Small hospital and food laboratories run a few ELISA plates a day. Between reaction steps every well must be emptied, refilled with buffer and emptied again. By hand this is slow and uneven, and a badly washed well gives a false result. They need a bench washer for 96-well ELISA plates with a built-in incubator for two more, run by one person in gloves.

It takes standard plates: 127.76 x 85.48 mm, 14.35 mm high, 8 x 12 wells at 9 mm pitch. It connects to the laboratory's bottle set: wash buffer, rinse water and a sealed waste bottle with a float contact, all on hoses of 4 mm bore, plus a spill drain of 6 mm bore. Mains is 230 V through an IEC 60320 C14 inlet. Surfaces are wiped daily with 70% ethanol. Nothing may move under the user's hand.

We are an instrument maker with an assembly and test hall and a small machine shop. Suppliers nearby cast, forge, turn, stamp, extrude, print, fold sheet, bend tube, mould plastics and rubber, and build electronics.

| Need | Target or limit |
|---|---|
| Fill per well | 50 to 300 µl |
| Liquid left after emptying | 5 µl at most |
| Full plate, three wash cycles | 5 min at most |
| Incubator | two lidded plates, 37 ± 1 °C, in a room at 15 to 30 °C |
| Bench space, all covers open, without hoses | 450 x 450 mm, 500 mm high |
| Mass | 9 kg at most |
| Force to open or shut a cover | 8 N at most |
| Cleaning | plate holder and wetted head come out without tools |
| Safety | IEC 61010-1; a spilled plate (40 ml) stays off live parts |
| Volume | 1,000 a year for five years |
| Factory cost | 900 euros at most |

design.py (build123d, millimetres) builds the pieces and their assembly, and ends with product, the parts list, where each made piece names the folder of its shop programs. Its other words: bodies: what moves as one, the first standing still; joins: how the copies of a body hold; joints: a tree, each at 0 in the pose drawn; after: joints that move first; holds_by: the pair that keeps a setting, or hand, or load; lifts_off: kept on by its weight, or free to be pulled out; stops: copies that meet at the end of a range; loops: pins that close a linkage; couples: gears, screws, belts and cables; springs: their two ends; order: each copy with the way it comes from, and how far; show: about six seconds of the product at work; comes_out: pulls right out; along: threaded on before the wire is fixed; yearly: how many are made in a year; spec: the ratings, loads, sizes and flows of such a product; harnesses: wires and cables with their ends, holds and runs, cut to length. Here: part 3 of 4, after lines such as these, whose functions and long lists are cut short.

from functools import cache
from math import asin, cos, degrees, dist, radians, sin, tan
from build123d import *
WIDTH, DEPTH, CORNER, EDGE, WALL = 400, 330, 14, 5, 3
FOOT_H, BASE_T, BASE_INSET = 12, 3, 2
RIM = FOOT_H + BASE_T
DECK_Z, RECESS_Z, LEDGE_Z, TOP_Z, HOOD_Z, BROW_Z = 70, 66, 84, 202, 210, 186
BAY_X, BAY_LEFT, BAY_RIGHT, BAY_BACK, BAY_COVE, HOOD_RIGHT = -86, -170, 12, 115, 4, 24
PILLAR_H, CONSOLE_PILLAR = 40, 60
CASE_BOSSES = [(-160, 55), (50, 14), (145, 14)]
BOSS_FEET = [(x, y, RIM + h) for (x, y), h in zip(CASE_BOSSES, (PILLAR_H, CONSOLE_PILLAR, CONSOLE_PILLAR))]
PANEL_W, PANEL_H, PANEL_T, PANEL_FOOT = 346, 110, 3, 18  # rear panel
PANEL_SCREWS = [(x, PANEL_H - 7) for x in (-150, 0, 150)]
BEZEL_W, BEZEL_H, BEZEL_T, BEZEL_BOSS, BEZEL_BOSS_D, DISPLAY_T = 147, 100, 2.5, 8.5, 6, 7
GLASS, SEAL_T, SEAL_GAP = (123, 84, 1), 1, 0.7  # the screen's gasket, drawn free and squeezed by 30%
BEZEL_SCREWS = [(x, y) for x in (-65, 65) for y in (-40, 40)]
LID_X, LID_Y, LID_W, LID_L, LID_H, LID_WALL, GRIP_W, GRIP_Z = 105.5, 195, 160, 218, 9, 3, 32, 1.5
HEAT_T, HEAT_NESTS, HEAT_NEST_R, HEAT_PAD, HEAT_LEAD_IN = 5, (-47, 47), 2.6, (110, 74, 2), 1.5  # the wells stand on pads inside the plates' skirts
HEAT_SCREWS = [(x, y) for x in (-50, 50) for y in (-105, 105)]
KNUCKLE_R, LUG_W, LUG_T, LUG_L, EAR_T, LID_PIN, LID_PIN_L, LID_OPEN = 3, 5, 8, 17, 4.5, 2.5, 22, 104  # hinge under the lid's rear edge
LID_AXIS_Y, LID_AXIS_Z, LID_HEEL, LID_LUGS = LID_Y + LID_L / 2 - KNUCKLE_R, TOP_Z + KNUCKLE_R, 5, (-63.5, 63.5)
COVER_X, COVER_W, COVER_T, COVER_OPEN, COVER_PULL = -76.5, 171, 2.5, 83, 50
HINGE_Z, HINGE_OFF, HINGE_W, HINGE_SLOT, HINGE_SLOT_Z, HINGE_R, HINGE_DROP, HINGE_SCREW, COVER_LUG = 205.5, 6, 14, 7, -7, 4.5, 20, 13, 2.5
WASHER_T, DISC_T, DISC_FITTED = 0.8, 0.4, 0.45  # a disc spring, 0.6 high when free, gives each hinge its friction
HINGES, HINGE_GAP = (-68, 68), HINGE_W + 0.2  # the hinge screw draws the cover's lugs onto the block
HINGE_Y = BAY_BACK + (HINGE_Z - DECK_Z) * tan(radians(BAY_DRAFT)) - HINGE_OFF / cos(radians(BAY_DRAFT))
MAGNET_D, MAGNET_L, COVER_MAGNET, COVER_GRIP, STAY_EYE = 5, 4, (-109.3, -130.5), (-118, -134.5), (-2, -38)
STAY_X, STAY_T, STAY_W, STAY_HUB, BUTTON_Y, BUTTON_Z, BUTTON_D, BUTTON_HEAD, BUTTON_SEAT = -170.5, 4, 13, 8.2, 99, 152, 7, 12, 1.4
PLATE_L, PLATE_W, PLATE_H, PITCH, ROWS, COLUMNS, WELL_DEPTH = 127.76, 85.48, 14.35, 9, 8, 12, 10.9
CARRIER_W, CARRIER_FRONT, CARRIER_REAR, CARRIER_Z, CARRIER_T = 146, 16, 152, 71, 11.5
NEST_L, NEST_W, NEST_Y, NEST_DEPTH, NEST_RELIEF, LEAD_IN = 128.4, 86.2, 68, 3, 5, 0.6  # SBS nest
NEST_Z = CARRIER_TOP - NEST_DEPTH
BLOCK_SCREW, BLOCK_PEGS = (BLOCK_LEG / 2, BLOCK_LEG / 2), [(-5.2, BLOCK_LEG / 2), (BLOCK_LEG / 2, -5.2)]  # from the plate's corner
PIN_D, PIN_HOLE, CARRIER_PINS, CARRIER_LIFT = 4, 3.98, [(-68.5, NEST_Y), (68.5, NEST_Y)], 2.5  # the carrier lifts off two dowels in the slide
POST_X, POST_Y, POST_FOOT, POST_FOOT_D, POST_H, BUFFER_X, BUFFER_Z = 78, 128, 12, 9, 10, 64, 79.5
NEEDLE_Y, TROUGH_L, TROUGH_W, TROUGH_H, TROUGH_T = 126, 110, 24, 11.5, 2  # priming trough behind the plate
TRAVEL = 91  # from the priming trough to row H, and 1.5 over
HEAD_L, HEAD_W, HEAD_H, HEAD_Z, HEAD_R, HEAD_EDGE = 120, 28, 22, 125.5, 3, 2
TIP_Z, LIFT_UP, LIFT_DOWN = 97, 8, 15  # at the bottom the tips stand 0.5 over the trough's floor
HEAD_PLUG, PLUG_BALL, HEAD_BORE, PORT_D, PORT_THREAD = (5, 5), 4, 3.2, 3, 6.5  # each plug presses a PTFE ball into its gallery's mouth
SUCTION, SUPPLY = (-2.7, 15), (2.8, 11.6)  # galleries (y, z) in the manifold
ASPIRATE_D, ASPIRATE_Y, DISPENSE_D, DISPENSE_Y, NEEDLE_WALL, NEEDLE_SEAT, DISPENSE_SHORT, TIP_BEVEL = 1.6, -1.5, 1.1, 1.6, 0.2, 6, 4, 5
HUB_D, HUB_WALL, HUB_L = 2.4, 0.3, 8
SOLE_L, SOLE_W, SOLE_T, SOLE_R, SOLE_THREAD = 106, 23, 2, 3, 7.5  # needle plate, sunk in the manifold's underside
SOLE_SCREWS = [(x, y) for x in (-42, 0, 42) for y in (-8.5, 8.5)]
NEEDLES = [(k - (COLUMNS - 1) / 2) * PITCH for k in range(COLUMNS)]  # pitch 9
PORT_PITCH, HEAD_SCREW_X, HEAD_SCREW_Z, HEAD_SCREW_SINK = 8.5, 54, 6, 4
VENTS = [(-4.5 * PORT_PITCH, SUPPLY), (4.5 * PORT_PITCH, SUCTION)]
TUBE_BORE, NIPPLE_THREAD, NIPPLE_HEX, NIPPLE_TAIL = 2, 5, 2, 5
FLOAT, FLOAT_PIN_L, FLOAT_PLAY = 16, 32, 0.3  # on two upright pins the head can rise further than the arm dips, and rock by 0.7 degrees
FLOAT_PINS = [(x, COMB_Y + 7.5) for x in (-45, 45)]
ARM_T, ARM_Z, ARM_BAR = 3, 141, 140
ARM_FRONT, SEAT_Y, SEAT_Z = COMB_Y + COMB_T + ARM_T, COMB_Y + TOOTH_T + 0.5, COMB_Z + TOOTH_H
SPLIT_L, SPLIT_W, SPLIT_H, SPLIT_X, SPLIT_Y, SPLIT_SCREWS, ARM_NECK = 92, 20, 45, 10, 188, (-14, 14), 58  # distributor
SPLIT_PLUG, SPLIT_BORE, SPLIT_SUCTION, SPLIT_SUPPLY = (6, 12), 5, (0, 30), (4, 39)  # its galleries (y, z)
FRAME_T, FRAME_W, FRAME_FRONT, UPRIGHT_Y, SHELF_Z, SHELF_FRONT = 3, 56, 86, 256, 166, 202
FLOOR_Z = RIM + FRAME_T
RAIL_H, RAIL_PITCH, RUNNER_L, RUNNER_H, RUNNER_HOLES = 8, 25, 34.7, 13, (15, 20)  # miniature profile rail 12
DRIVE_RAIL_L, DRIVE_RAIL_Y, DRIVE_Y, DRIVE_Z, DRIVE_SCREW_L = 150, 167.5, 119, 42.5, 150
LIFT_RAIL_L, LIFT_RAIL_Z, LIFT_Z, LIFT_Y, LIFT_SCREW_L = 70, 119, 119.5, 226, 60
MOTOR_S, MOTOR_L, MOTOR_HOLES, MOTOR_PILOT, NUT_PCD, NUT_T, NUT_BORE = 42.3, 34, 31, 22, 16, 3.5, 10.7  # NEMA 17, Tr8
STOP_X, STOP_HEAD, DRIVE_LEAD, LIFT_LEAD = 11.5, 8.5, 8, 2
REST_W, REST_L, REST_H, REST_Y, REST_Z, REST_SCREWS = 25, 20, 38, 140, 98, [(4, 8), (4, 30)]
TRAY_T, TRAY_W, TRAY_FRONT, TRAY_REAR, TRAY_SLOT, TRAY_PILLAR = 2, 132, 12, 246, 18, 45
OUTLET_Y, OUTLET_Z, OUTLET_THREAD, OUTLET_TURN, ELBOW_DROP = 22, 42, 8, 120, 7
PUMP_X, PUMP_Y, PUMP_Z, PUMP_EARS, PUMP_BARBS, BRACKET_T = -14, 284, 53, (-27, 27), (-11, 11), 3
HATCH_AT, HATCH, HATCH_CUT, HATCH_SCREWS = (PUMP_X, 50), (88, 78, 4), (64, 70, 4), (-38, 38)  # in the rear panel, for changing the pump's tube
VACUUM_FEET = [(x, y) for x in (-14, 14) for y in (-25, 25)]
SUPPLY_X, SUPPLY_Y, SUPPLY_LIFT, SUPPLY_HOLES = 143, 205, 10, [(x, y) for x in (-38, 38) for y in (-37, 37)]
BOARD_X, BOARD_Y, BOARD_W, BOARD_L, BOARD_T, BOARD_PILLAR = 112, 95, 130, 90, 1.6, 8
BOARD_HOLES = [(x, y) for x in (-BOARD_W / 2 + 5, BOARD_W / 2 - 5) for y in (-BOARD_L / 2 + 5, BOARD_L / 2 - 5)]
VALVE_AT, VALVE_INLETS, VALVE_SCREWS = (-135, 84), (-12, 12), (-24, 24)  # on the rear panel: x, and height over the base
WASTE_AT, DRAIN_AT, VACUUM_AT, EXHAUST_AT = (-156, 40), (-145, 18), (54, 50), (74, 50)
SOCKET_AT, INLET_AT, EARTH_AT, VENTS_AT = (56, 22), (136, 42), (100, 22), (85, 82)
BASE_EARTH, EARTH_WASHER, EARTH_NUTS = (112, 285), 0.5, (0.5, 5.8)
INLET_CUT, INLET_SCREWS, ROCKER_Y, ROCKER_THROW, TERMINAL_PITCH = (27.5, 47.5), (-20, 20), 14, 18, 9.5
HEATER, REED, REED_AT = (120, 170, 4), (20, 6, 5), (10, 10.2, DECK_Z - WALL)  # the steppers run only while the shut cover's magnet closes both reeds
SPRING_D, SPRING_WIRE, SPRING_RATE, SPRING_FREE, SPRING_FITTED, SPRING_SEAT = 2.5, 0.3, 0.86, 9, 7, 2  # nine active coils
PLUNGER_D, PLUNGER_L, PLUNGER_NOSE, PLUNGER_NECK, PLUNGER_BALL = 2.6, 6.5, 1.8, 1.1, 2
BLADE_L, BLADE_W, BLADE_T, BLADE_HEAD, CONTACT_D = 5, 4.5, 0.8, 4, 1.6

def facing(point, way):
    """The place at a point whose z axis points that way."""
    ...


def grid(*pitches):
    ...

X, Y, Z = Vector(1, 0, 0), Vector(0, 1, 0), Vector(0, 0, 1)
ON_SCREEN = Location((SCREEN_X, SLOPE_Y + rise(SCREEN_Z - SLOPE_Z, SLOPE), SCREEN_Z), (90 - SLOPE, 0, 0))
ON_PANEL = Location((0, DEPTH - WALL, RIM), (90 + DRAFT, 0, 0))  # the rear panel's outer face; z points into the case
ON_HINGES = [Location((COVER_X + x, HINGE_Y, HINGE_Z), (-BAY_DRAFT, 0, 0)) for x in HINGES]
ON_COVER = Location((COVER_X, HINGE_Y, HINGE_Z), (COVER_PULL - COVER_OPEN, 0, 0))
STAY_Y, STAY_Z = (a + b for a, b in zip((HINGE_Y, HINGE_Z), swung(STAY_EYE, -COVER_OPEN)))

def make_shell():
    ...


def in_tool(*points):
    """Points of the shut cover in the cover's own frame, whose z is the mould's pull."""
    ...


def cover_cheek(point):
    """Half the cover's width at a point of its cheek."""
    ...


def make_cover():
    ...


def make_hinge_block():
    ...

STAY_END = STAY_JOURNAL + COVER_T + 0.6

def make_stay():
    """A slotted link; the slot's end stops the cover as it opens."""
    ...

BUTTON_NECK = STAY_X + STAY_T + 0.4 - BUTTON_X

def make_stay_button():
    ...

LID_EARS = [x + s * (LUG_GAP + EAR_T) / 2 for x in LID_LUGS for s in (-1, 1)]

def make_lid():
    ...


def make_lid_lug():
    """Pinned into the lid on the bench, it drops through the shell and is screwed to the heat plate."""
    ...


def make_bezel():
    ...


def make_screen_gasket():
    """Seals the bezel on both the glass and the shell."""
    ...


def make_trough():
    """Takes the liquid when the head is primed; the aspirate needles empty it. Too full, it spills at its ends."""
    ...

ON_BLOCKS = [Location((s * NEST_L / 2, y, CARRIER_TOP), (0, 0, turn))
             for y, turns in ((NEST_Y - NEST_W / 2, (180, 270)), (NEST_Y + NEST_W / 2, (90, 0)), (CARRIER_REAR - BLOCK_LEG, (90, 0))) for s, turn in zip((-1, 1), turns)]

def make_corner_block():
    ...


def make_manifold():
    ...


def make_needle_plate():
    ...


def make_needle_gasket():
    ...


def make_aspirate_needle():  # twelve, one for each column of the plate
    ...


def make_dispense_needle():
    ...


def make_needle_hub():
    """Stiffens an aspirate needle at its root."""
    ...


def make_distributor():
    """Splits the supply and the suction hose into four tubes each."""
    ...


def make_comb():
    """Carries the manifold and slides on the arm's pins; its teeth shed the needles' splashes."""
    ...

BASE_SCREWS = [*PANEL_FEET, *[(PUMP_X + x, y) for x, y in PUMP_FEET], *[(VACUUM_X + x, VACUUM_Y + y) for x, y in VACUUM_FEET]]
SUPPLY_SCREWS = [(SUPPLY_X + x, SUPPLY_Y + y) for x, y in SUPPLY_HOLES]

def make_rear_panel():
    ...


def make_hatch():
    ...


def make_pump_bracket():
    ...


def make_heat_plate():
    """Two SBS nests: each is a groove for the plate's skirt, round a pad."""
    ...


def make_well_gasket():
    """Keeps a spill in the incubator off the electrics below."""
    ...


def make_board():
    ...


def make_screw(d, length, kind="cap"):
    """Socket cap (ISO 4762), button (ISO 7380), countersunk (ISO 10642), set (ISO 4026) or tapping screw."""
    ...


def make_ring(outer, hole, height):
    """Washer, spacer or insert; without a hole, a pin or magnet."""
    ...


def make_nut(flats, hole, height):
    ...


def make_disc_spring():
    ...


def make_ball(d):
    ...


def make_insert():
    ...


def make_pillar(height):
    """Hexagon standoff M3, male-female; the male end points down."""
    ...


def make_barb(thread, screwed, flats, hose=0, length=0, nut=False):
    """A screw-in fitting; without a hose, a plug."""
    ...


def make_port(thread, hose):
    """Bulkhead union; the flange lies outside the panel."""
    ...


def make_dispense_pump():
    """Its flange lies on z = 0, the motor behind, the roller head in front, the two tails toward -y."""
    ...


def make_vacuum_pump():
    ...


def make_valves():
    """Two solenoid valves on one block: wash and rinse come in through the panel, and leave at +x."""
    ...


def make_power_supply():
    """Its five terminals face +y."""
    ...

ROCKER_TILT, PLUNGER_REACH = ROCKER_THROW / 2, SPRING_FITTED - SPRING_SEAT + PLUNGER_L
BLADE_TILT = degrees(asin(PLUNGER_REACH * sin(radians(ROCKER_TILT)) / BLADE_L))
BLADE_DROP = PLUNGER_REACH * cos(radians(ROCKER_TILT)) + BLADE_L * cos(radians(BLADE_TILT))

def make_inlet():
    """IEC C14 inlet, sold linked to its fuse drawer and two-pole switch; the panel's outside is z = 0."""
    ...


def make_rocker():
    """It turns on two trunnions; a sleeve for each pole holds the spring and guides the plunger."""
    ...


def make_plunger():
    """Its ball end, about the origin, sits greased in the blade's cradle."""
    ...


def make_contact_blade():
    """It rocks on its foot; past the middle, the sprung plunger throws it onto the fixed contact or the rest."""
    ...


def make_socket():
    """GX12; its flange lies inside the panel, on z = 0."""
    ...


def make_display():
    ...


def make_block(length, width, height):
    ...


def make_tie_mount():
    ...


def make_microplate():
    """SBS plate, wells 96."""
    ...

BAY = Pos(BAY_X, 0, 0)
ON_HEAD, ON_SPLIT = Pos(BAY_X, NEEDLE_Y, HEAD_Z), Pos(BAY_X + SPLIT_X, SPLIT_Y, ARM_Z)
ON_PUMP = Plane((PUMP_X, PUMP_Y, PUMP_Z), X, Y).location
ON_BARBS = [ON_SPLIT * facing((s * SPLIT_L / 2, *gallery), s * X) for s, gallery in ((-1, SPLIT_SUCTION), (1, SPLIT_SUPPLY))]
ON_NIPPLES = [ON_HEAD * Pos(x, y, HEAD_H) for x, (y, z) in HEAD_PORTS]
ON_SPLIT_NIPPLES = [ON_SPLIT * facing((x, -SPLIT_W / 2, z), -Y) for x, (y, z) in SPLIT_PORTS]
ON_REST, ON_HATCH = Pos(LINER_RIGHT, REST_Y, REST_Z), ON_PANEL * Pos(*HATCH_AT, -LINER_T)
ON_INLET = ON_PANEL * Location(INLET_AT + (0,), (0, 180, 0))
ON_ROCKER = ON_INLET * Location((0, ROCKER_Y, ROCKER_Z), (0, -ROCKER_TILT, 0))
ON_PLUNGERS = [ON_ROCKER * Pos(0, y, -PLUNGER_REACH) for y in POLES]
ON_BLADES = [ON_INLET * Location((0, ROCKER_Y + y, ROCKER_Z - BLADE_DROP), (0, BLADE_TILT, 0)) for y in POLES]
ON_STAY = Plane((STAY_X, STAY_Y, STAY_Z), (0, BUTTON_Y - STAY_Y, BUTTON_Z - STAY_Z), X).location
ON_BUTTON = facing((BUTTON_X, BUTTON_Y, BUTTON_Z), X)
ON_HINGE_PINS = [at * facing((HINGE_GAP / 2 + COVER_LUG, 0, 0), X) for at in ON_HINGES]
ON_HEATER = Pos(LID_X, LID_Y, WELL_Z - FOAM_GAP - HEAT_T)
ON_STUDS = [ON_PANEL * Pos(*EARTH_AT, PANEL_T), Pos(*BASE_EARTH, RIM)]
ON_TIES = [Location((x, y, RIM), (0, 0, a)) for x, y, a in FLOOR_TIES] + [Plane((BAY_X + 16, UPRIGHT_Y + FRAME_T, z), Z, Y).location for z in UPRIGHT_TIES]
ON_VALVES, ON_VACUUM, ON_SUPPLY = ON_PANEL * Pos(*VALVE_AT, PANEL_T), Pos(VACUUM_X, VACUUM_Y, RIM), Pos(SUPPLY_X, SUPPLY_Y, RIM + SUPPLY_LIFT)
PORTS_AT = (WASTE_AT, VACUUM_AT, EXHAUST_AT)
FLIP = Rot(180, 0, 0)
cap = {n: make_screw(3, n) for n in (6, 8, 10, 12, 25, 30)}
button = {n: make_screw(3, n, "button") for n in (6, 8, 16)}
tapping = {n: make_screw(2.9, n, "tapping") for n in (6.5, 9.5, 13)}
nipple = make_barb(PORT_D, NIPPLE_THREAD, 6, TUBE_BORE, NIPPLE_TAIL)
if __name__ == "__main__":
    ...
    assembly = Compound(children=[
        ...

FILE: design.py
        *[BAY * at * make_corner_block() for at in ON_BLOCKS],  # Corner block
        *[BAY * at * Pos(*BLOCK_SCREW, -CARRIER_T) * FLIP * make_screw(3, 16, "sunk") for at in ON_BLOCKS],  # Block screw
        *[BAY * facing((x, CARRIER_FRONT, BUFFER_Z), -Y) * make_screw(2, 4) for x in (-BUFFER_X, BUFFER_X)],  # Buffer screw
        *[BAY * Pos(x, POST_Y, CARRIER_Z) * make_ring(POST_FOOT_D, 3.2, POST_FOOT) for x in (-POST_X, POST_X)],  # Post foot
        *[BAY * Pos(x, POST_Y, CARRIER_Z + POST_FOOT) * make_ring(4.5, 3.2, POST_H) for x in (-POST_X, POST_X)],  # Post
        *[BAY * Pos(x, POST_Y, CARRIER_Z + POST_FOOT + POST_H) * cap[25] for x in (-POST_X, POST_X)],  # Post screw
        BAY * Pos(0, NEEDLE_Y, NEST_Z) * make_trough(),  # Priming trough-1
        BAY * Pos(0, NEST_Y, NEST_Z) * make_microplate(),  # Microplate-1
        ON_HEAD * make_manifold(),  # Manifold-1
        ON_HEAD * Pos(0, 0, SOLE_T) * make_needle_gasket(),  # Needle gasket-1
        ON_HEAD * make_needle_plate(),  # Needle plate-1
        *[ON_HEAD * Pos(x, y) * FLIP * button[8] for x, y in SOLE_SCREWS],  # Needle plate screw
        *[ON_HEAD * Pos(x, ASPIRATE_Y, TIP_Z - HEAD_Z) * make_aspirate_needle() for x in NEEDLES],  # Aspirate needle
        *[ON_HEAD * Pos(x, DISPENSE_Y, TIP_Z + DISPENSE_SHORT - HEAD_Z) * make_dispense_needle() for x in NEEDLES],  # Dispense needle
        *[ON_HEAD * Pos(x, ASPIRATE_Y, -HUB_L) * make_needle_hub() for x in NEEDLES],  # Needle hub
        *[ON_HEAD * Pos(s * (HEAD_L / 2 - HEAD_PLUG[1] - PLUG_BALL / 2), y, z) * make_ball(PLUG_BALL) for s in (-1, 1) for y, z in (SUCTION, SUPPLY)],  # Sealing ball
        *[ON_HEAD * facing((s * HEAD_L / 2, y, z), s * X) * make_screw(*HEAD_PLUG, "set") for s in (-1, 1) for y, z in (SUCTION, SUPPLY)],  # Manifold plug
        *[at * nipple for at in ON_NIPPLES],  # Manifold nipple
        *[ON_HEAD * Pos(x, y, HEAD_H) * make_ring(7, 3.2, 0.5) for x, (y, z) in VENTS],  # Vent washer
        *[ON_HEAD * Pos(x, y, HEAD_H + 0.5) * cap[6] for x, (y, z) in VENTS],  # Vent screw
        BAY * make_comb(),  # Comb-1
        *[ON_HEAD * facing((x, HEAD_SCREW_SINK - HEAD_W / 2, HEAD_SCREW_Z), -Y) * cap[30] for x in (-HEAD_SCREW_X, HEAD_SCREW_X)],  # Manifold screw
        ON_SPLIT * make_distributor(),  # Distributor-1
        *[ON_SPLIT * Pos(x, 0, -ARM_T) * FLIP * cap[10] for x in SPLIT_SCREWS],  # Distributor screw
        *[at * Pos(0, 0, -SPLIT_L) * FLIP * make_barb(*SPLIT_PLUG, 8) for at in ON_BARBS],  # Distributor plug
        *[at * make_barb(*SPLIT_PLUG, 8, 4, 10, nut=True) for at in ON_BARBS],  # Hose barb
        *[at * nipple for at in ON_SPLIT_NIPPLES],  # Distributor nipple
        Pos(PUMP_X, 0, 0) * make_pump_bracket(),  # Pump bracket-1
        ON_PUMP * make_dispense_pump(),  # Dispense pump-1
        *[ON_PUMP * Pos(x, 0, 3) * cap[6] for x in PUMP_EARS],  # Pump screw
        ON_VACUUM * make_vacuum_pump(),  # Vacuum pump-1
        ON_SUPPLY * make_power_supply(),  # Power supply-1
        *[Pos(x, y, RIM) * make_ring(8, 3.2, SUPPLY_LIFT) for x, y in SUPPLY_SCREWS],  # Supply spacer
        *[Pos(x, y, FOOT_H) * FLIP * button[16] for x, y in SUPPLY_SCREWS],  # Supply screw
        *[Pos(x, y, FOOT_H) * FLIP * button[6] for x, y in BASE_SCREWS],  # Base screw
        *[Pos(BOARD_X + x, BOARD_Y + y, RIM) * make_pillar(BOARD_PILLAR) for x, y in BOARD_HOLES],  # Board pillar
        Pos(BOARD_X, BOARD_Y, RIM + BOARD_PILLAR) * make_board(),  # Control board-1
        *[Pos(BOARD_X + x, BOARD_Y + y, RIM + BOARD_PILLAR + BOARD_T) * button[6] for x, y in BOARD_HOLES],  # Board screw
        make_rear_panel(),  # Rear panel-1
        ON_HATCH * make_hatch(),  # Pump hatch-1
        *[ON_HATCH * Pos(x, 0) * FLIP * button[6] for x in HATCH_SCREWS],  # Hatch screw
        ON_VALVES * make_valves(),  # Valve block-1
        *[ON_PANEL * Pos(*VALVE_AT) * Pos(x, 0) * FLIP * button[8] for x in VALVE_SCREWS],  # Valve screw
        *[ON_PANEL * Pos(*at) * make_port(8, 4) for at in PORTS_AT],  # Port
        *[ON_PANEL * Pos(*at, PANEL_T) * make_nut(13, 8, 4) for at in PORTS_AT],  # Port nut
        ON_PANEL * Pos(*DRAIN_AT) * make_port(10, 6),  # Drain port-1
        ON_PANEL * Pos(*DRAIN_AT, PANEL_T) * make_nut(16, 10, 5),  # Drain nut-1
        ON_PANEL * Pos(*SOCKET_AT, PANEL_T) * make_socket(),  # Level socket-1
        ON_PANEL * Pos(*SOCKET_AT) * FLIP * make_nut(14, 12, 2),  # Socket nut-1
        ON_INLET * make_inlet(),  # Mains inlet-1
        ON_ROCKER * make_rocker(),  # Mains rocker-1
        *[at * Pos(0, 0, PLUNGER_L) * make_ring(SPRING_D, SPRING_D - 2 * SPRING_WIRE, SPRING_FITTED) for at in ON_PLUNGERS],  # Rocker spring
        *[at * make_plunger() for at in ON_PLUNGERS],  # Rocker plunger
        *[at * make_contact_blade() for at in ON_BLADES],  # Contact blade
        *[ON_INLET * Pos(x, 0, 3) * make_screw(3, 6, "sunk") for x in INLET_SCREWS],  # Inlet screw
        *[at * Pos(0, 0, -t) * FLIP * make_screw(4, 12, "button") for at, t in zip(ON_STUDS, (PANEL_T, BASE_T))],  # Earth stud
        *[at * Pos(0, 0, z - EARTH_WASHER) * make_ring(8, 4.3, EARTH_WASHER) for at in ON_STUDS for z in EARTH_NUTS],  # Earth washer
        *[at * Pos(0, 0, z) * make_nut(7, 4, 3.2) for at in ON_STUDS for z in EARTH_NUTS],  # Earth nut
        *[at * make_tie_mount() for at in ON_TIES],  # Tie mount
        make_shell(),  # Shell-1
        *[Pos(*at) * FLIP * make_insert() for at in BOSS_FEET],  # Insert
        Pos(*BOSS_FEET[0]) * FLIP * make_pillar(PILLAR_H),  # Deck pillar-1
        *[Pos(*at) * FLIP * make_pillar(CONSOLE_PILLAR) for at in BOSS_FEET[1:]],  # Console pillar
        *[Pos(x, y, FOOT_H) * FLIP * button[8] for x, y in CASE_BOSSES],  # Shell screw
        *[ON_PANEL * Pos(x, y, -WALL) * FLIP * button[6] for x, y in PANEL_SCREWS],  # Panel screw
        ON_SCREEN * Pos(0, 0, SEAL_GAP) * make_bezel(),  # Bezel-1
        ON_SCREEN * make_screen_gasket(),  # Screen gasket-1
        ON_SCREEN * make_display(),  # Display-1
        ON_SCREEN * make_block(*GLASS),  # Touch screen-1
        *[ON_SCREEN * Pos(x, y, -WALL - DISPLAY_T) * FLIP * tapping[9.5] for x, y in BEZEL_SCREWS],  # Display screw
        ON_HEATER * make_heat_plate(),  # Heat plate-1
        ON_HEATER * Pos(0, 0, HEAT_T) * make_well_gasket(),  # Well gasket-1
        ON_HEATER * make_block(*HEATER),  # Heater mat-1
        *[ON_HEATER * Pos(x, y) * FLIP * tapping[13] for x, y in HEAT_SCREWS],  # Heat plate screw
        Pos(LID_X, LID_Y, TOP_Z) * make_lid(),  # Incubator lid-1

        *[ON_HEATER * Pos(x, LID_AXIS_Y - LID_Y, HEAT_T) * make_lid_lug() for x in LID_LUGS],  # Lid lug
        *[ON_HEATER * Pos(x, LID_AXIS_Y - LID_Y, -0.5) * make_ring(7, 3.2, 0.5) for x in LID_LUGS],  # Lug washer
        *[ON_HEATER * Pos(x, LID_AXIS_Y - LID_Y, -0.5) * FLIP * cap[12] for x in LID_LUGS],  # Lug screw
        *[facing((LID_X + s * (LID_EARS[2] - EAR_T / 2), LID_AXIS_Y, LID_AXIS_Z), s * X) * make_ring(LID_PIN, 1.5, LID_PIN_L) for s in (-1, 1)],  # Lid pin
        Pos(*REED_AT) * make_block(*REED),  # Cover sensor-1
        *[at * make_hinge_block() for at in ON_HINGES],  # Hinge block
        *[at * facing((0, HINGE_OFF + WALL, -HINGE_SCREW), Y) * tapping[9.5] for at in ON_HINGES],  # Hinge block screw
        ON_COVER * make_cover(),  # Cover-1
        *[ON_COVER * facing((s * (cover_cheek(COVER_MAGNET) - MAGNET_L - 0.2), *in_tool(COVER_MAGNET)[0]), s * X) * make_ring(MAGNET_D, 0, MAGNET_L) for s in (-1, 1)],  # Magnet
        *[at * facing((-HINGE_SLOT / 2, 0, 0), X) * make_ring(6, 3.2, HINGE_SLOT) for at in ON_HINGES],  # Hinge sleeve
        *[at * Pos(0, 0, -HINGE_GAP - 2 * COVER_LUG) * FLIP * cap[25] for at in ON_HINGE_PINS],  # Hinge screw
        *[at * make_ring(9, 3.2, WASHER_T) for at in ON_HINGE_PINS],  # Hinge washer
        *[at * Pos(0, 0, WASHER_T) * make_disc_spring() for at in ON_HINGE_PINS],  # Disc spring
        *[at * Pos(0, 0, WASHER_T + DISC_FITTED) * make_nut(5.5, 3, 4) for at in ON_HINGE_PINS],  # Hinge nut
        ON_STAY * make_stay(),  # Stay-1
        ON_STAY * Pos(0, 0, STAY_END) * make_ring(6, 2.7, 0.5),  # Stay washer-1
        ON_STAY * Pos(0, 0, STAY_END + 0.5) * make_screw(2.2, 6.5, "tapping"),  # Stay screw-1
        ON_BUTTON * make_stay_button(),  # Stay button-1
        ON_BUTTON * Pos(0, 0, BUTTON_NECK + BUTTON_SEAT) * tapping[13],  # Button screw-1
    ])


def copies(name, count, first=1):
    return [f"{name}-{k}" for k in range(first, first + count)]


def step(names, way=None, travel=40, **more):
    """One step of the assembly."""
    return {"put": [names] if isinstance(names, str) else names, **({"from": list(way), "travel": travel} if way else {}), **more}


def spot(place, *point):
    """A point of a sub-assembly in the product's frame."""
    return [round(c, 2) for c in (place * Pos(*point)).position]


def heading(place, way):
    return [round(c, 4) for c in (place * Pos(way)).position - place.position]


def made(folder, material, finish, **more):
    return {"folder": folder, "material": material, "finish": finish, **more}


def unit(name, material, finish, grams, **more):
    return {"bought": name, "material": material, "finish": finish, "grams": grams, **more}


def thread(male, d, pitch, start, end):
    return {"male": male, "d": d, "pitch": pitch, "from": list(start), "to": list(end)}


def tapped(places, z, depth):
    return [thread(False, 3, 0.5, (x, y, z), (x, y, z - depth)) for x, y in places]


def pillar(height):
    return unit(f"hexagon standoff M3 x {height} + 6, male-female", "stainless steel 303", "stainless steel", height / 5, threads=[thread(True, 3, 0.5, (0, 0, 0), (0, 0, -6)), *tapped([(0, 0)], height, 6)])


def end(copy, by, place, point, out, **more):
    """An end of a harness on a bought unit."""
    return {"on": copy, "by": by, "at": spot(place, *point), "out": heading(place, out), **more}


def plug_on_board(ref, **more):
    return {"board": "Control board-1", "ref": ref, "keyed": "label on the lead and on the board", **more}


def tie(number, lift=6.5):
    return {"tie": f"Tie mount-{number}", "at": spot(ON_TIES[number - 1], 0, 0, lift), "along": heading(ON_TIES[number - 1], X)}


def leads(start, finish, gauge, amps, *cores):
    """Wires (net, colour) from pin to pin of two ends."""
    return [[core[0], f"{start}.{k}", f"{finish}.{k}", f"{gauge} {core[1]}", amps] for k, core in enumerate(cores, 1) if core]


def phases(number):
    return [(f"M{number}{phase}", colour) for phase, colour in zip("ABCD", ("black", "green", "red", "blue"))]


def hose(name, kind, start, finish, *way, after="Board screw-4"):
    material, outside, inside = kind
    return {"name": name, "after": after, "ends": {"a": start, "b": finish}, "runs": [["a", *way, "b"]],
            "cables": [{"kind": f"clear {material} hose {outside}x{inside}", "d": outside, "from": "a", "to": "b"}]}


def tail(copy, place, length):
    return end(copy, "fitting", place, (0, 0, NIPPLE_HEX + length), Z)


def port_end(number):
    return end(f"Port-{number}", "fitting", ON_PANEL, (*PORTS_AT[number - 1], 18), Z)


# The screws of the drives and pumps go in with thread locker. The power supply takes its screws 3 deep at most.
STANDARD = {
    "CLINCH M5": ["Clinch nut", "Frame nut"], "INSERT M3x6": ["Insert"], "MAGNET 5x4": ["Magnet"], "ISO7089 M2.5": ["Stay washer"], "NYLON M3": ["Vent washer", "Lug washer"],
    "ISO2338 4x6": ["Carrier pin"], f"ISO2338 4x{FLOAT_PIN_L}": ["Head pin"],
    "ISO10511 M3": ["Hinge nut"], "ISO7040 M5": ["Stop nut"], "ISO4032 M4": ["Earth nut"], "ISO4035 M8": ["Port nut"], "ISO4035 M10": ["Drain nut"], "ISO4026 M5x5": ["Manifold plug"],
    "ISO4762 M2x4": ["Buffer screw"], "ISO4762 M3x6": ["Vent screw", "Arm screw", "Motor screw", "Pump screw"], "ISO4762 M3x8": ["Rail screw", "Head nut screw", "Nut block screw"],
    "ISO4762 M3x10": ["Carrier nut screw", "Distributor screw"], "ISO4762 M3x12": ["Sensor screw", "Lug screw"], "ISO4762 M3x25": ["Hinge screw", "Post screw"], "ISO4762 M3x30": ["Manifold screw"],
    "ISO4762 M5x8": ["Frame screw"], "ISO4762 M5x10": ["Stop screw"], "ISO7380 M3x16": ["Supply screw"], "ISO7380 M3x6": ["Tray screw", "Wall screw", "Base screw", "Board screw", "Panel screw", "Hatch screw"],
    "ISO7380 M3x8": ["Shell screw", "Valve screw", "Needle plate screw"], "ISO7380 M4x12": ["Earth stud"], "ISO7380 M5x10": ["Foot screw"],
    "ISO10642 M3x6": ["Inlet screw"], "ISO10642 M3x10": ["Slide screw"], "ISO10642 M3x16": ["Block screw"],
    "TAPPING 2.2x6.5": ["Stay screw"], "TAPPING 2.9x13": ["Button screw", "Heat plate screw"], "TAPPING 2.9x6.5": ["Guard screw"], "TAPPING 2.9x9.5": ["Display screw", "Rest screw", "Hinge block screw"]}
STAINLESS = {"material": "stainless steel 316", "finish": "stainless steel"}
CARRIER_GUIDE, HEAD_GUIDE = (f"miniature profile rail 12 x {length} with runner, stainless" for length in (DRIVE_RAIL_L, LIFT_RAIL_L))
CARRIER_MOTOR, HEAD_MOTOR = (f"NEMA 17 stepper motor 1.3 A 0.26 Nm with leads and lead screw Tr8 x {lead}, {length} long" for lead, length in ((DRIVE_LEAD, DRIVE_SCREW_L), (LIFT_LEAD, LIFT_SCREW_L)))
INLET = f"IEC C14 inlet 250 V 10 A with fuse T1A and two-pole rocker switch 3 N (plungers {SPRING_RATE} N/mm, free length {SPRING_FREE})"
INLET_PARTS = ["Mains inlet-1", "Mains rocker-1", *copies("Rocker spring", 2), *copies("Rocker plunger", 2), *copies("Contact blade", 2)]
DISPLAY = "serial touch display module 5.6 inch, 5 V 2 W"
NIPPLE = unit("hose nipple M3 x 5 for 2 mm bore, with captive sealing washer", "stainless steel 316", "stainless steel", 1, threads=[thread(True, PORT_D, 0.5, (0, 0, 0), (0, 0, -NIPPLE_THREAD))])
TUBE, PRESSURE_HOSE, VACUUM_HOSE, DRAIN_HOSE = ("silicone", 4, TUBE_BORE), ("PU", 6, 4), ("silicone", 8, 4), ("PU", 8, 6)  # their walls bear the pump's vacuum
RUNNER_THREADS, MOTOR_THREADS = tapped(grid(*RUNNER_HOLES), RUNNER_H, 3.5), tapped(grid(MOTOR_HOLES, MOTOR_HOLES), 0, 4.5)
WHITE, BLACK, BLACK_METAL = "#f2f2f2 plastic", "#1c1c1e plastic", "#1c1c1e paint"
OUT_OF_PANEL, OUT_OF_SCREEN, OUT_OF_BROW = Vector(heading(ON_PANEL, -Z)), Vector(heading(ON_SCREEN, Z)), Vector(heading(ON_HINGES[0], -Y))
SLIDE_BODY = ["Carrier runner-1", "Carrier nut-1", "Nut block-1", "Slide-1", *copies("Carrier nut screw", 2), *copies("Nut block screw", 4), *copies("Slide screw", 2),
              *copies("Carrier pin", 2), *copies("Post foot", 2), *copies("Post", 2), *copies("Post screw", 2)]
ROW_A = NEEDLE_Y - NEST_Y - (ROWS - 1) * PITCH / 2

product = {
    "name": "96-well ELISA microplate washer",
    "yearly": 1000,
    "pieces": {
        "Shell": made("shell", "ABS V0", WHITE),
        "Cover": made("cover", "PC", "clear #8f9bd0 plastic"),
        "Incubator lid": made("lid", "PC V0", "#303033 plastic"),
        "Bezel": made("bezel", "ABS V0", BLACK),
        "Hinge block": made("hinge_block", "acetal (POM)", BLACK),
        "Stay": made("stay", "PA6-GF30", BLACK),
        "Stay button": made("stay_button", "acetal (POM)", BLACK),
        "Priming trough": made("trough", "PP", BLACK),
        "Carrier": made("carrier", "acetal (POM)", BLACK),
        "Corner block": made("corner_block", "PP", BLACK),
        "Slide": made("slide", "aluminium 5052-H32", "#1c1c1e anodised"),
        "Nut block": made("nut_block", "aluminium 6061-T6", "aluminium"),
        "Drive frame": made("frame", "mild steel S235", "zinc steel"),
        "Head arm": made("head_arm", "stainless steel 304", "stainless steel"),
        "Manifold": made("manifold", "acetal (POM)", WHITE),
        "Needle plate": made("needle_plate", "stainless steel 316", "stainless steel"),
        "Needle gasket": made("needle_gasket", "silicone", "clear white plastic"),
        "Aspirate needle": made("aspirate_needle", "stainless steel 316", "stainless steel"),
        "Dispense needle": made("dispense_needle", "stainless steel 316", "stainless steel"),
        "Needle hub": made("needle_hub", "stainless steel 316", "stainless steel"),
        "Distributor": made("distributor", "acetal (POM)", WHITE),
        "Comb": made("comb", "acetal (POM)", BLACK),
        "Bay wall": made("bay_wall", "aluminium 5052-H32", "#f2f2f2 paint"),
        "Splash guard": made("guard", "stainless steel 304", "stainless steel"),
        "Pricker rest": made("pin_rest", "acetal (POM)", WHITE),
        "Drip tray": made("drip_tray", "PP", BLACK),
        "Bulkhead": made("bulkhead", "aluminium 5052-H32", "aluminium"),
        "Pump hatch": made("hatch", "aluminium 5052-H32", BLACK_METAL),
        "Base": made("base", "aluminium 5052-H32", BLACK_METAL),
        "Rear panel": made("rear_panel", "aluminium 5052-H32", BLACK_METAL),
        "Pump bracket": made("pump_bracket", "galvanised steel DX51D", "zinc steel"),
        "Heat plate": made("heat_plate", "aluminium 6061-T6", "aluminium"),
        "Lid lug": made("lid_lug", "aluminium 6061-T6", "aluminium"),
        "Screen gasket": made("screen_gasket", "foam", "black rubber"),
        "Well gasket": made("well_gasket", "foam", "black rubber"),  # closed-cell EPDM, adhesive on one side
        "Control board": made("board", "FR4", "green plastic"),
        **{name: {"bought": size, **(STAINLESS if size[:3] in ("ISO", "DIN", "TAP") else {})} for size, names in STANDARD.items() for name in names},
        "Foot": unit("rubber foot 25 x 12 with steel washer", "rubber", "black rubber", 6),
        "Tray pillar": pillar(TRAY_PILLAR), "Deck pillar": pillar(PILLAR_H), "Console pillar": pillar(CONSOLE_PILLAR), "Board pillar": pillar(BOARD_PILLAR),
        "Post": unit(f"spacer sleeve 4.5 x 3.2 x {POST_H}", "stainless steel 303", "stainless steel", 0.6),
        "Post foot": unit(f"spacer sleeve {POST_FOOT_D} x 3.2 x {POST_FOOT}", "PA6", BLACK, 0.8),
        "Supply spacer": unit(f"spacer sleeve 8 x 3.2 x {SUPPLY_LIFT}", "aluminium", "aluminium", 1.1),
        "Sealing ball": unit(f"PTFE ball {PLUG_BALL} mm", "PTFE", WHITE, 0.07),
        "Grommet": unit("rubber grommet for a 20 mm hole, 20 x 15, 1.5 mm panel", "rubber", "black rubber", 1.9, flexible=True),
        "Hinge sleeve": unit("spacer sleeve 6 x 3.2 x 7", "stainless steel 303", "stainless steel", 1),
        "Hinge washer": unit("large washer DIN 9021, 9 x 3.2 x 0.8", "stainless steel 304", "stainless steel", 0.4),
        "Disc spring": unit("disc spring 8 x 3.2 x 0.4, 0.6 high, 186 N at 0.45", "stainless spring steel 301", "stainless steel", 0.13, flexible=True),
        "Lid pin": unit(f"spring pin ISO 8752, {LID_PIN} x {LID_PIN_L}", "stainless spring steel 301", "stainless steel", 0.5),
        "Earth washer": unit("toothed lock washer DIN 6798 A, 8 x 4.3 x 0.5", "stainless steel 304", "stainless steel", 0.2),
        "Carrier rail": unit(CARRIER_GUIDE, "stainless steel 420", "steel", 95),
        "Carrier runner": unit(CARRIER_GUIDE, "stainless steel 420", "steel", 35, threads=RUNNER_THREADS),
        "Head rail": unit(HEAD_GUIDE, "stainless steel 420", "steel", 45),
        "Head runner": unit(HEAD_GUIDE, "stainless steel 420", "steel", 35, threads=RUNNER_THREADS),
        "Carrier motor": unit(CARRIER_MOTOR, "steel", "blackened steel", 220, threads=MOTOR_THREADS),
        "Carrier lead screw": unit(CARRIER_MOTOR, "stainless steel 303", "stainless steel", 50, threads=[thread(True, 8, 2, (0, 0, 3), (0, 0, DRIVE_SCREW_L))]),
        "Head motor": unit(HEAD_MOTOR, "steel", "blackened steel", 220, threads=MOTOR_THREADS),
        "Head lead screw": unit(HEAD_MOTOR, "stainless steel 303", "stainless steel", 22, threads=[thread(True, 8, 2, (0, 0, 3), (0, 0, LIFT_SCREW_L))]),
        "Carrier nut": unit("flange nut Tr8 x 8, four starts", "brass", "brass", 14, threads=[thread(False, 8, 2, (0, 0, -10), (0, 0, 5))]),
        "Head nut": unit("flange nut Tr8 x 2", "brass", "brass", 14, threads=[thread(False, 8, 2, (0, 0, -10), (0, 0, 5))]),
        "Home sensor": unit("inductive proximity sensor 8 x 8 x 26, NPN, 24 V 10 mA", "PBT", "#e0a020 plastic", 8),
        "Manifold nipple": NIPPLE, "Distributor nipple": NIPPLE,
        "Hose barb": unit("hose barb M6 x 12 for 4 mm bore, with cap nut and captive sealing washer", "PP", WHITE, 1, threads=[thread(True, 6, 1, (0, 0, 0), (0, 0, -SPLIT_PLUG[1]))]),
        "Distributor plug": unit("hexagon screw plug M6 x 12, with captive sealing washer", "PP", WHITE, 0.5, threads=[thread(True, 6, 1, (0, 0, 0), (0, 0, -SPLIT_PLUG[1]))]),
        "Drain elbow": unit("elbow hose barb M8 for 6 mm bore, with captive sealing washer", "PP", WHITE, 2, threads=[thread(True, OUTLET_THREAD, 1.25, (0, 0, 0), (0, 0, 8))]),
        "Drain port": unit("bulkhead union M10 for 6 mm bore", "PP", WHITE, 2, threads=[thread(True, 10, 1.5, (0, 0, 0), (0, 0, 10))]),
        "Port": unit("bulkhead union M8 for 4 mm bore", "PP", WHITE, 2, threads=[thread(True, 8, 1.25, (0, 0, 0), (0, 0, 8))]),
        "Dispense pump": unit("peristaltic pump with stepper motor, 24 V 0.8 A, 250 ml/min, hose tails with cap nuts", "steel", "#404448 plastic", 300),
        "Vacuum pump": unit("diaphragm vacuum pump 24 V 10 W, 10 l/min, on rubber mounts", "steel", "#404448 plastic", 280, threads=tapped(VACUUM_FEET, 4, 4)),
        "Valve block": unit("block of two solenoid valves 24 V 2.5 W, normally closed, EPDM diaphragm", "PP", BLACK, 110, threads=tapped([(x, 0) for x in VALVE_SCREWS], 6, 6)),
        "Power supply": unit("enclosed power supply 230 V to 24 V 75 W, with terminal cover", "aluminium", "aluminium", 250, threads=tapped(SUPPLY_HOLES, 4, 4)),
        "Mains inlet": unit(INLET, "PA6", BLACK, 25), "Mains rocker": unit(INLET, "PA6", BLACK, 2),
        "Rocker plunger": unit(INLET, "acetal (POM)", WHITE, 0.04), "Contact blade": unit(INLET, "brass", "silver", 0.3),
        "Rocker spring": unit(INLET, "spring steel", "steel", 0.04),
        "Level socket": unit("circular socket GX12, 2 pins, for the waste bottle's float switch", "zinc", "chrome", 8, threads=[thread(True, 12, 1, (0, 0, 0), (0, 0, -9.5))]),
        "Socket nut": unit("panel nut M12x1", "brass", "chrome", 1, threads=[thread(False, 12, 1, (0, 0, 0), (0, 0, 2))]),
        "Display": unit(DISPLAY, "FR4", "green plastic", 140), "Touch screen": unit(DISPLAY, "glass", "#cfe0fa plastic", 25),
        "Heater mat": unit("foam-backed heater mat 24 V 15 W with NTC and 55 C thermal cut-out", "silicone", "#b5502c plastic", 45),
        "Cover sensor": unit("reed sensor 20 x 6 x 5, two contacts in series, closes at 1 mT, 24 V 10 mA", "ABS", BLACK, 2),
        "Tie mount": unit("self-adhesive cable tie mount 16 x 16", "PA6", BLACK, 0.5),
        "Pricker": unit(f"needle pricker, wire 0.6 x {REST_H}", "stainless steel 303", "stainless steel", 1.5),
        "Thick pricker": unit(f"needle pricker, wire 1.0 x {REST_H}", "stainless steel 303", "stainless steel", 1.6),
        "Microplate": unit("SBS microplate, 96 flat wells", "PS", "clear white plastic", 45, prop=True),
    },
    "bodies": {
        "frame": ["Base-1"],
        "carrier": SLIDE_BODY,
        "nest": ["Carrier-1", "Priming trough-1", *copies("Corner block", 6), *copies("Block screw", 6), *copies("Buffer screw", 2)],
        "head": ["Head runner-1", "Head nut-1", "Head arm-1", "Distributor-1", *copies("Head pin", 2), *copies("Head nut screw", 2), *copies("Arm screw", 4), *copies("Distributor screw", 2),
                 *copies("Distributor plug", 2), *copies("Hose barb", 2), *copies("Distributor nipple", 8)],
        "manifold": ["Comb-1", "Manifold-1", "Needle plate-1", "Needle gasket-1", *copies("Needle plate screw", 6), *copies("Aspirate needle", COLUMNS), *copies("Dispense needle", COLUMNS), *copies("Needle hub", COLUMNS),
                     *copies("Sealing ball", 4), *copies("Manifold plug", 4), *copies("Manifold nipple", 8), *copies("Vent washer", 2), *copies("Vent screw", 2), *copies("Manifold screw", 2)],
        "carrier screw": ["Carrier lead screw-1"], "head screw": ["Head lead screw-1"],
        "cover": ["Cover-1", *copies("Magnet", 2), *copies("Hinge screw", 2), *copies("Hinge washer", 2), *copies("Disc spring", 2), *copies("Hinge nut", 2)],
        "stay": ["Stay-1", "Stay washer-1", "Stay screw-1"], "lid": ["Incubator lid-1"], "rocker": ["Mains rocker-1", *copies("Rocker spring", 2)], "plate": ["Microplate-1"],
        **{f"plunger {k}": [f"Rocker plunger-{k}"] for k in (1, 2)}, **{f"blade {k}": [f"Contact blade-{k}"] for k in (1, 2)},
    },
    "joins": [
        *[[name, "Base-1", "press"] for name in copies("Clinch nut", 4) + copies("Frame nut", 4)],
        *[join for k in (1, 2) for join in ([f"Lid pin-{k}", f"Lid lug-{k}", "press"], [f"Head pin-{k}", "Head arm-1", "press"], [f"Carrier pin-{k}", "Slide-1", "press"])],
        *[[name, "Shell-1", "press"] for name in copies("Insert", 3)],  # knurled, and sunk in hot
        *[[name, "Needle plate-1", "weld"] for name in copies("Aspirate needle", COLUMNS) + copies("Dispense needle", COLUMNS) + copies("Needle hub", COLUMNS)],  # by laser, all round, in a height jig
        *[[hub, needle, "weld"] for hub, needle in zip(copies("Needle hub", COLUMNS), copies("Aspirate needle", COLUMNS))],
        ["Grommet-1", "Bulkhead-1", "snap"],
        *[[name, "Cover-1", "glue"] for name in copies("Magnet", 2)],
        *[[name, "Base-1", "glue"] for name in copies("Tie mount", 5)], *[[name, "Drive frame-1", "glue"] for name in copies("Tie mount", 2, 6)],
        ["Screen gasket-1", "Bezel-1", "glue"], ["Heater mat-1", "Heat plate-1", "glue"], ["Well gasket-1", "Heat plate-1", "glue"], ["Cover sensor-1", "Shell-1", "glue"],
        ["Priming trough-1", "Carrier-1", "rests"], ["Pricker-1", "Pricker rest-1", "rests"], ["Thick pricker-1", "Pricker rest-1", "rests"],
    ],
    "joints": [
        {"name": "cover", "type": "hinge", "on": "frame", "moves": "cover", "at": [COVER_X, HINGE_Y, HINGE_Z], "axis": [1, 0, 0], "range": [0, COVER_OPEN], "holds_by": ["Cover-1", "Hinge block-1"]},
        {"name": "stay", "type": "hinge", "on": "cover", "moves": "stay", "at": [STAY_X, STAY_Y, STAY_Z], "axis": [1, 0, 0]},
        {"name": "lid", "type": "hinge", "on": "frame", "moves": "lid", "at": [LID_X, LID_AXIS_Y, LID_AXIS_Z], "axis": [-1, 0, 0], "range": [0, LID_OPEN], "holds_by": "hand"},
        {"name": "carrier", "type": "slide", "on": "frame", "moves": "carrier", "at": [BAY_X, DRIVE_Y, FLOOR_Z + RAIL_H], "axis": [0, 1, 0], "range": [0, TRAVEL]},
        {"name": "carrier motor", "type": "hinge", "on": "frame", "moves": "carrier screw", "at": [BAY_X, UPRIGHT_Y, DRIVE_Z], "axis": [0, -1, 0], "range": [0, 360 * TRAVEL / DRIVE_LEAD]},
        {"name": "head", "type": "slide", "on": "frame", "moves": "head", "at": [BAY_X, UPRIGHT_Y - RAIL_H, LIFT_Z], "axis": [0, 0, 1], "range": [-LIFT_DOWN, LIFT_UP]},
        {"name": "float", "type": "slide", "on": "head", "moves": "manifold", "at": [BAY_X, FLOAT_PINS[0][1], SEAT_Z], "axis": [0, 0, 1], "range": [0, FLOAT], "lifts_off": True},
        {"name": "nest", "type": "slide", "on": "carrier", "moves": "nest", "at": [BAY_X, NEST_Y, CARRIER_Z], "axis": [0, 0, 1], "range": [0, CARRIER_LIFT], "lifts_off": True},
        {"name": "head motor", "type": "hinge", "on": "frame", "moves": "head screw", "at": [BAY_X, LIFT_Y, SHELF_Z], "axis": [0, 0, -1], "range": [-360 * LIFT_DOWN / LIFT_LEAD, 360 * LIFT_UP / LIFT_LEAD]},
        {"name": "switch", "type": "hinge", "on": "frame", "moves": "rocker", "at": spot(ON_ROCKER, 0, 0, 0), "axis": heading(ON_ROCKER, Y), "range": [0, ROCKER_THROW], "holds_by": ["Rocker plunger-1", "Contact blade-1"]},
        *[{"name": f"plunger {k}", "type": "slide", "on": "rocker", "moves": f"plunger {k}", "at": spot(at, 0, 0, PLUNGER_L), "axis": heading(at, Z), "range": [0, round(PLUNGER_REACH + BLADE_L - BLADE_DROP, 1)]}
          for k, at in enumerate(ON_PLUNGERS, 1)],
        *[{"name": f"blade {k}", "type": "hinge", "on": "frame", "moves": f"blade {k}", "at": spot(at, 0, 0, 0), "axis": heading(at, -Y), "range": [0, round(2 * BLADE_TILT, 1)]} for k, at in enumerate(ON_BLADES, 1)],
        {"name": "plate", "type": "slide", "on": "nest", "moves": "plate", "at": [BAY_X, NEST_Y, NEST_Z], "axis": [0, 0, 1], "range": [0, 25], "comes_out": True},  # it only lies in the nest, and is lifted and drawn forward
    ],
    "loops": [{"between": ["stay", "frame"], "type": "slot", "at": [STAY_X, BUTTON_Y, BUTTON_Z], "axis": [1, 0, 0], "along": heading(ON_STAY, X)},
              *[{"between": [f"plunger {k}", f"blade {k}"], "at": spot(at, 0, 0, 0), "axis": heading(at, Y)} for k, at in enumerate(ON_PLUNGERS, 1)]],
    "springs": [{"copy": f"Rocker spring-{k}", "from": ["rocker", spot(at, 0, 0, PLUNGER_L + SPRING_FITTED)], "to": [f"plunger {k}", spot(at, 0, 0, PLUNGER_L)]} for k, at in enumerate(ON_PLUNGERS, 1)],
    "couples": [
        {"follows": "carrier", "drive": "carrier motor", "ratio": DRIVE_LEAD / 360, "starts": 4, "between": ["Carrier nut-1", "Carrier lead screw-1"]},
        {"follows": "head", "drive": "head motor", "ratio": LIFT_LEAD / 360, "between": ["Head nut-1", "Head lead screw-1"]},
    ],
    "stops": [
        {"joint": "float", "at": 0, "between": ["Comb-1", "Head arm-1"]}, {"joint": "nest", "at": 0, "between": ["Carrier-1", "Slide-1"]},
        {"joint": "cover", "at": 0, "between": ["Stay-1", "Stay button-1"]}, {"joint": "cover", "at": COVER_OPEN, "between": ["Cover-1", "Shell-1"]},
        {"joint": "lid", "at": 0, "between": ["Incubator lid-1", "Shell-1"]}, {"joint": "lid", "at": LID_OPEN, "between": ["Incubator lid-1", "Shell-1"]},
        {"joint": "carrier", "at": 0, "between": ["Carrier runner-1", "Frame screw-1"]}, {"joint": "carrier", "at": TRAVEL, "between": ["Carrier runner-1", "Frame screw-3"]},
        {"joint": "head", "at": -LIFT_DOWN, "between": ["Head runner-1", "Stop screw-1"]}, {"joint": "head", "at": LIFT_UP, "between": ["Head runner-1", "Stop screw-2"]},
        *[{"joint": "switch", "at": angle, "between": ["Mains rocker-1", "Mains inlet-1"]} for angle in (0, ROCKER_THROW)],
    ],
    "order": [
        step("Base-1"), step(copies("Clinch nut", 4), Z), step(copies("Frame nut", 4), -Z), step(copies("Tie mount", 5), Z), step(copies("Foot", 4), -Z), step(copies("Foot screw", 4) + ["Earth stud-2"], -Z),
        step("Earth washer-3", Z), step("Earth nut-3", Z),
        {"group": "drive", "steps": [
            step("Drive frame-1"), step(copies("Tie mount", 2, 6), Y), step(["Carrier rail-1", "Carrier runner-1"], -Y, 180), step(["Head rail-1", "Head runner-1"], -Y, 180),
            step("Rail screw-1", Z, 20, aside={"Carrier runner-1": [0, RAIL_PITCH, 0]}), step(copies("Rail screw", 5, 2), Z, 20, aside={"Carrier runner-1": [0, -RAIL_PITCH / 2, 0]}),
            step("Rail screw-8", -Y, 20, aside={"Head runner-1": [0, 0, RAIL_PITCH]}), step(["Rail screw-7", "Rail screw-9"] + copies("Stop screw", 2), -Y, 20), step(copies("Stop nut", 2), Y, 20),
            step("Home sensor-1", Z, 20), step("Home sensor-2", -Y, 20), step(copies("Sensor screw", 2), Z, 20), step(copies("Sensor screw", 2, 3), -Y, 20),
            {"group": "nut block", "steps": [step("Nut block-1"), step("Carrier nut-1", Y), step(copies("Carrier nut screw", 2), Y)]},
            step("@nut block", Z, 60), step(copies("Nut block screw", 4), Z, 50),
            step(["Carrier motor-1", "Carrier lead screw-1"], Y, 160), step(copies("Motor screw", 2), path=[[0, -15, 0], [-60, 0, 0]]), step(copies("Motor screw", 2, 3), path=[[0, -15, 0], [60, 0, 0]]),
            {"group": "arm", "steps": [step("Head arm-1"), step(copies("Head pin", 2) + ["Head nut-1"], Z), step(copies("Head nut screw", 2), Z)]},
            step("@arm", -Y, 180), step(copies("Arm screw", 4), path=[[0, -10, 0], [0, 0, -8], [0, -20, 0], [60, 0, 0]]),
            step(["Head motor-1", "Head lead screw-1"], Z, 80), step(copies("Motor screw", 4, 5), -Z, 10)]},
        step("@drive", Z), step(copies("Frame screw", 2), Z, 15), step("Frame screw-3", path=[[0, 0, 12], [-60, 0, 0]]), step("Frame screw-4", path=[[0, 0, 12], [60, 0, 0]]),
        {"group": "distributor", "steps": [step("Distributor-1"), step(["Hose barb-1", "Distributor plug-2"], -X), step(["Hose barb-2", "Distributor plug-1"], X), step(copies("Distributor nipple", 8), -Y)]},
        step("@distributor", Z, 80), step(copies("Distributor screw", 2), -Z, 15),
        {"group": "tray", "steps": [step("Drip tray-1"), step("Drain elbow-1", -Z)]},
        step(copies("Tray pillar", 4), Z, 10), step("@tray", path=[[0, 0, 20], [0, -260, 0]]), step(copies("Tray screw", 4), Z, 15),
        {"group": "wall", "steps": [step("Bay wall-1"), step("Pricker rest-1", -X), step(copies("Rest screw", 2), X)]},
        step("@wall", Z, 200), step(copies("Wall screw", 4), Z, 15), step("Splash guard-1", path=[[0, -4, 0], [0, 0, -8], [0, -170, 0]]),
        step(copies("Guard screw", 2), path=[[0, -8, 0], [0, 0, -8], [0, -160, 0]]), step(["Pricker-1", "Thick pricker-1"], Z),
        {"group": "pump", "steps": [step("Pump bracket-1"), step("Dispense pump-1", Y, 60), step(copies("Pump screw", 2), Y)]},
        {"group": "panel", "steps": [
            step("Rear panel-1"), step(["Valve block-1", "Level socket-1"], -OUT_OF_PANEL), step(copies("Valve screw", 2) + copies("Port", 3) + ["Drain port-1", "Socket nut-1", "Earth stud-1"], OUT_OF_PANEL),
            step(copies("Port nut", 3) + ["Drain nut-1", "Earth washer-1"], -OUT_OF_PANEL), step("Earth nut-1", -OUT_OF_PANEL), step(INLET_PARTS, OUT_OF_PANEL), step(copies("Inlet screw", 2), OUT_OF_PANEL)]},
        {"group": "bulkhead", "steps": [step("Bulkhead-1"), step("Grommet-1", X)]}, step("@bulkhead", Z, 200), step(copies("Wall screw", 3, 5), Z, 15),
        step("@pump", Z, 200), step(copies("Supply spacer", 4), Z), step(["Vacuum pump-1", "Power supply-1"], Z, 200), step("@panel", Y, 60), step(copies("Base screw", len(BASE_SCREWS)) + copies("Supply screw", 4), -Z),
        step(copies("Board pillar", 4), Z), step("Control board-1", Z), step(copies("Board screw", 4), Z),
        *[step(name, path=[list(-10 * OUT_OF_PANEL), [0, 0, 100]]) for name in ("Earth washer-2", "Earth nut-2")], step("Earth washer-4", Z), step("Earth nut-4", Z),
        step("Pump hatch-1", OUT_OF_PANEL), step(copies("Hatch screw", 2), OUT_OF_PANEL),
        {"group": "needles", "steps": [step("Needle plate-1"), *[step(copies(name, COLUMNS), -Z) for name in ("Aspirate needle", "Needle hub", "Dispense needle")], step("Needle gasket-1", Z)]},
        {"group": "manifold", "steps": [
            step("Manifold-1"), step("@needles", -Z), step(copies("Needle plate screw", 6), -Z),
            *[step(copies(name, 2, first), way) for first, way in ((1, -X), (3, X)) for name in ("Sealing ball", "Manifold plug")],
            step(copies("Manifold nipple", 8) + copies("Vent washer", 2), Z), step(copies("Vent screw", 2), Z), step("Comb-1", Y), step(copies("Manifold screw", 2), -Y)]},
        {"group": "shell", "steps": [
            step("Shell-1"), step(copies("Insert", 3), -Z), step(["Deck pillar-1"] + copies("Console pillar", 2), -Z, 70), step("Cover sensor-1", -Z, 60),
            {"group": "bezel", "steps": [step("Bezel-1"), step("Screen gasket-1", -OUT_OF_SCREEN)]},
            step("@bezel", OUT_OF_SCREEN), step(["Display-1", "Touch screen-1"], -OUT_OF_SCREEN), step(copies("Display screw", 4), -OUT_OF_SCREEN, 20),
            {"group": "heater", "steps": [step("Heat plate-1"), step("Heater mat-1", -Z), step("Well gasket-1", Z)]},
            {"group": "lid", "steps": [step("Incubator lid-1"), step(copies("Lid lug", 2), -Z), step("Lid pin-1", -X, 26), step("Lid pin-2", X, 26)]},
            step("@heater", -Z, 200), step(copies("Heat plate screw", 4), -Z, 20), step("@lid", Z), step(copies("Lug washer", 2), -Z, 20), step(copies("Lug screw", 2), -Z, 20),
            step(copies("Hinge block", 2), OUT_OF_BROW), step(copies("Hinge block screw", 2), -OUT_OF_BROW, 20)]},
        step("@shell", Z, 220), step(copies("Shell screw", 3), -Z), step(copies("Panel screw", 3), OUT_OF_PANEL),
        {"group": "slide", "steps": [step("Slide-1"), step(copies("Carrier pin", 2) + copies("Post foot", 2), Z), step(copies("Post", 2), Z), step(copies("Post screw", 2), Z)]},
        step("@slide", path=[[0, -2, 0], [0, 0, 3], [0, -170, 0]]), step(copies("Slide screw", 2), Z), step("@manifold", path=[[0, 0, FLOAT_PIN_L - ARM_T + 1], [0, -170, 0]]),
        {"group": "carrier", "steps": [step("Carrier-1"), step(copies("Corner block", 6), Z), step(copies("Block screw", 6), -Z), step(copies("Buffer screw", 2), -Y), step("Priming trough-1", Z)]},
        step("@carrier", path=[[0, 0, CARRIER_LIFT + 1.5], [0, -170, 0]]),
        step(copies("Hinge sleeve", 2), Z), {"group": "cover", "steps": [step("Cover-1"), step("Magnet-1", -X), step("Magnet-2", X), step("Stay-1", -X), step("Stay washer-1", X), step("Stay screw-1", X)]},
        step("@cover", Z, 100), step("Hinge screw-1", path=[[-40, 0, 0], [0, 0, 40]]), step("Hinge screw-2", path=[[-28, 0, 0], [0, -160, 0]]), step(copies("Hinge washer", 2), X, 8), step(copies("Disc spring", 2), X, 8), step(copies("Hinge nut", 2), X, 8),
        step("Stay button-1", X, 15), step("Button screw-1", X, 15), step("Microplate-1", Z, 25),
    ],
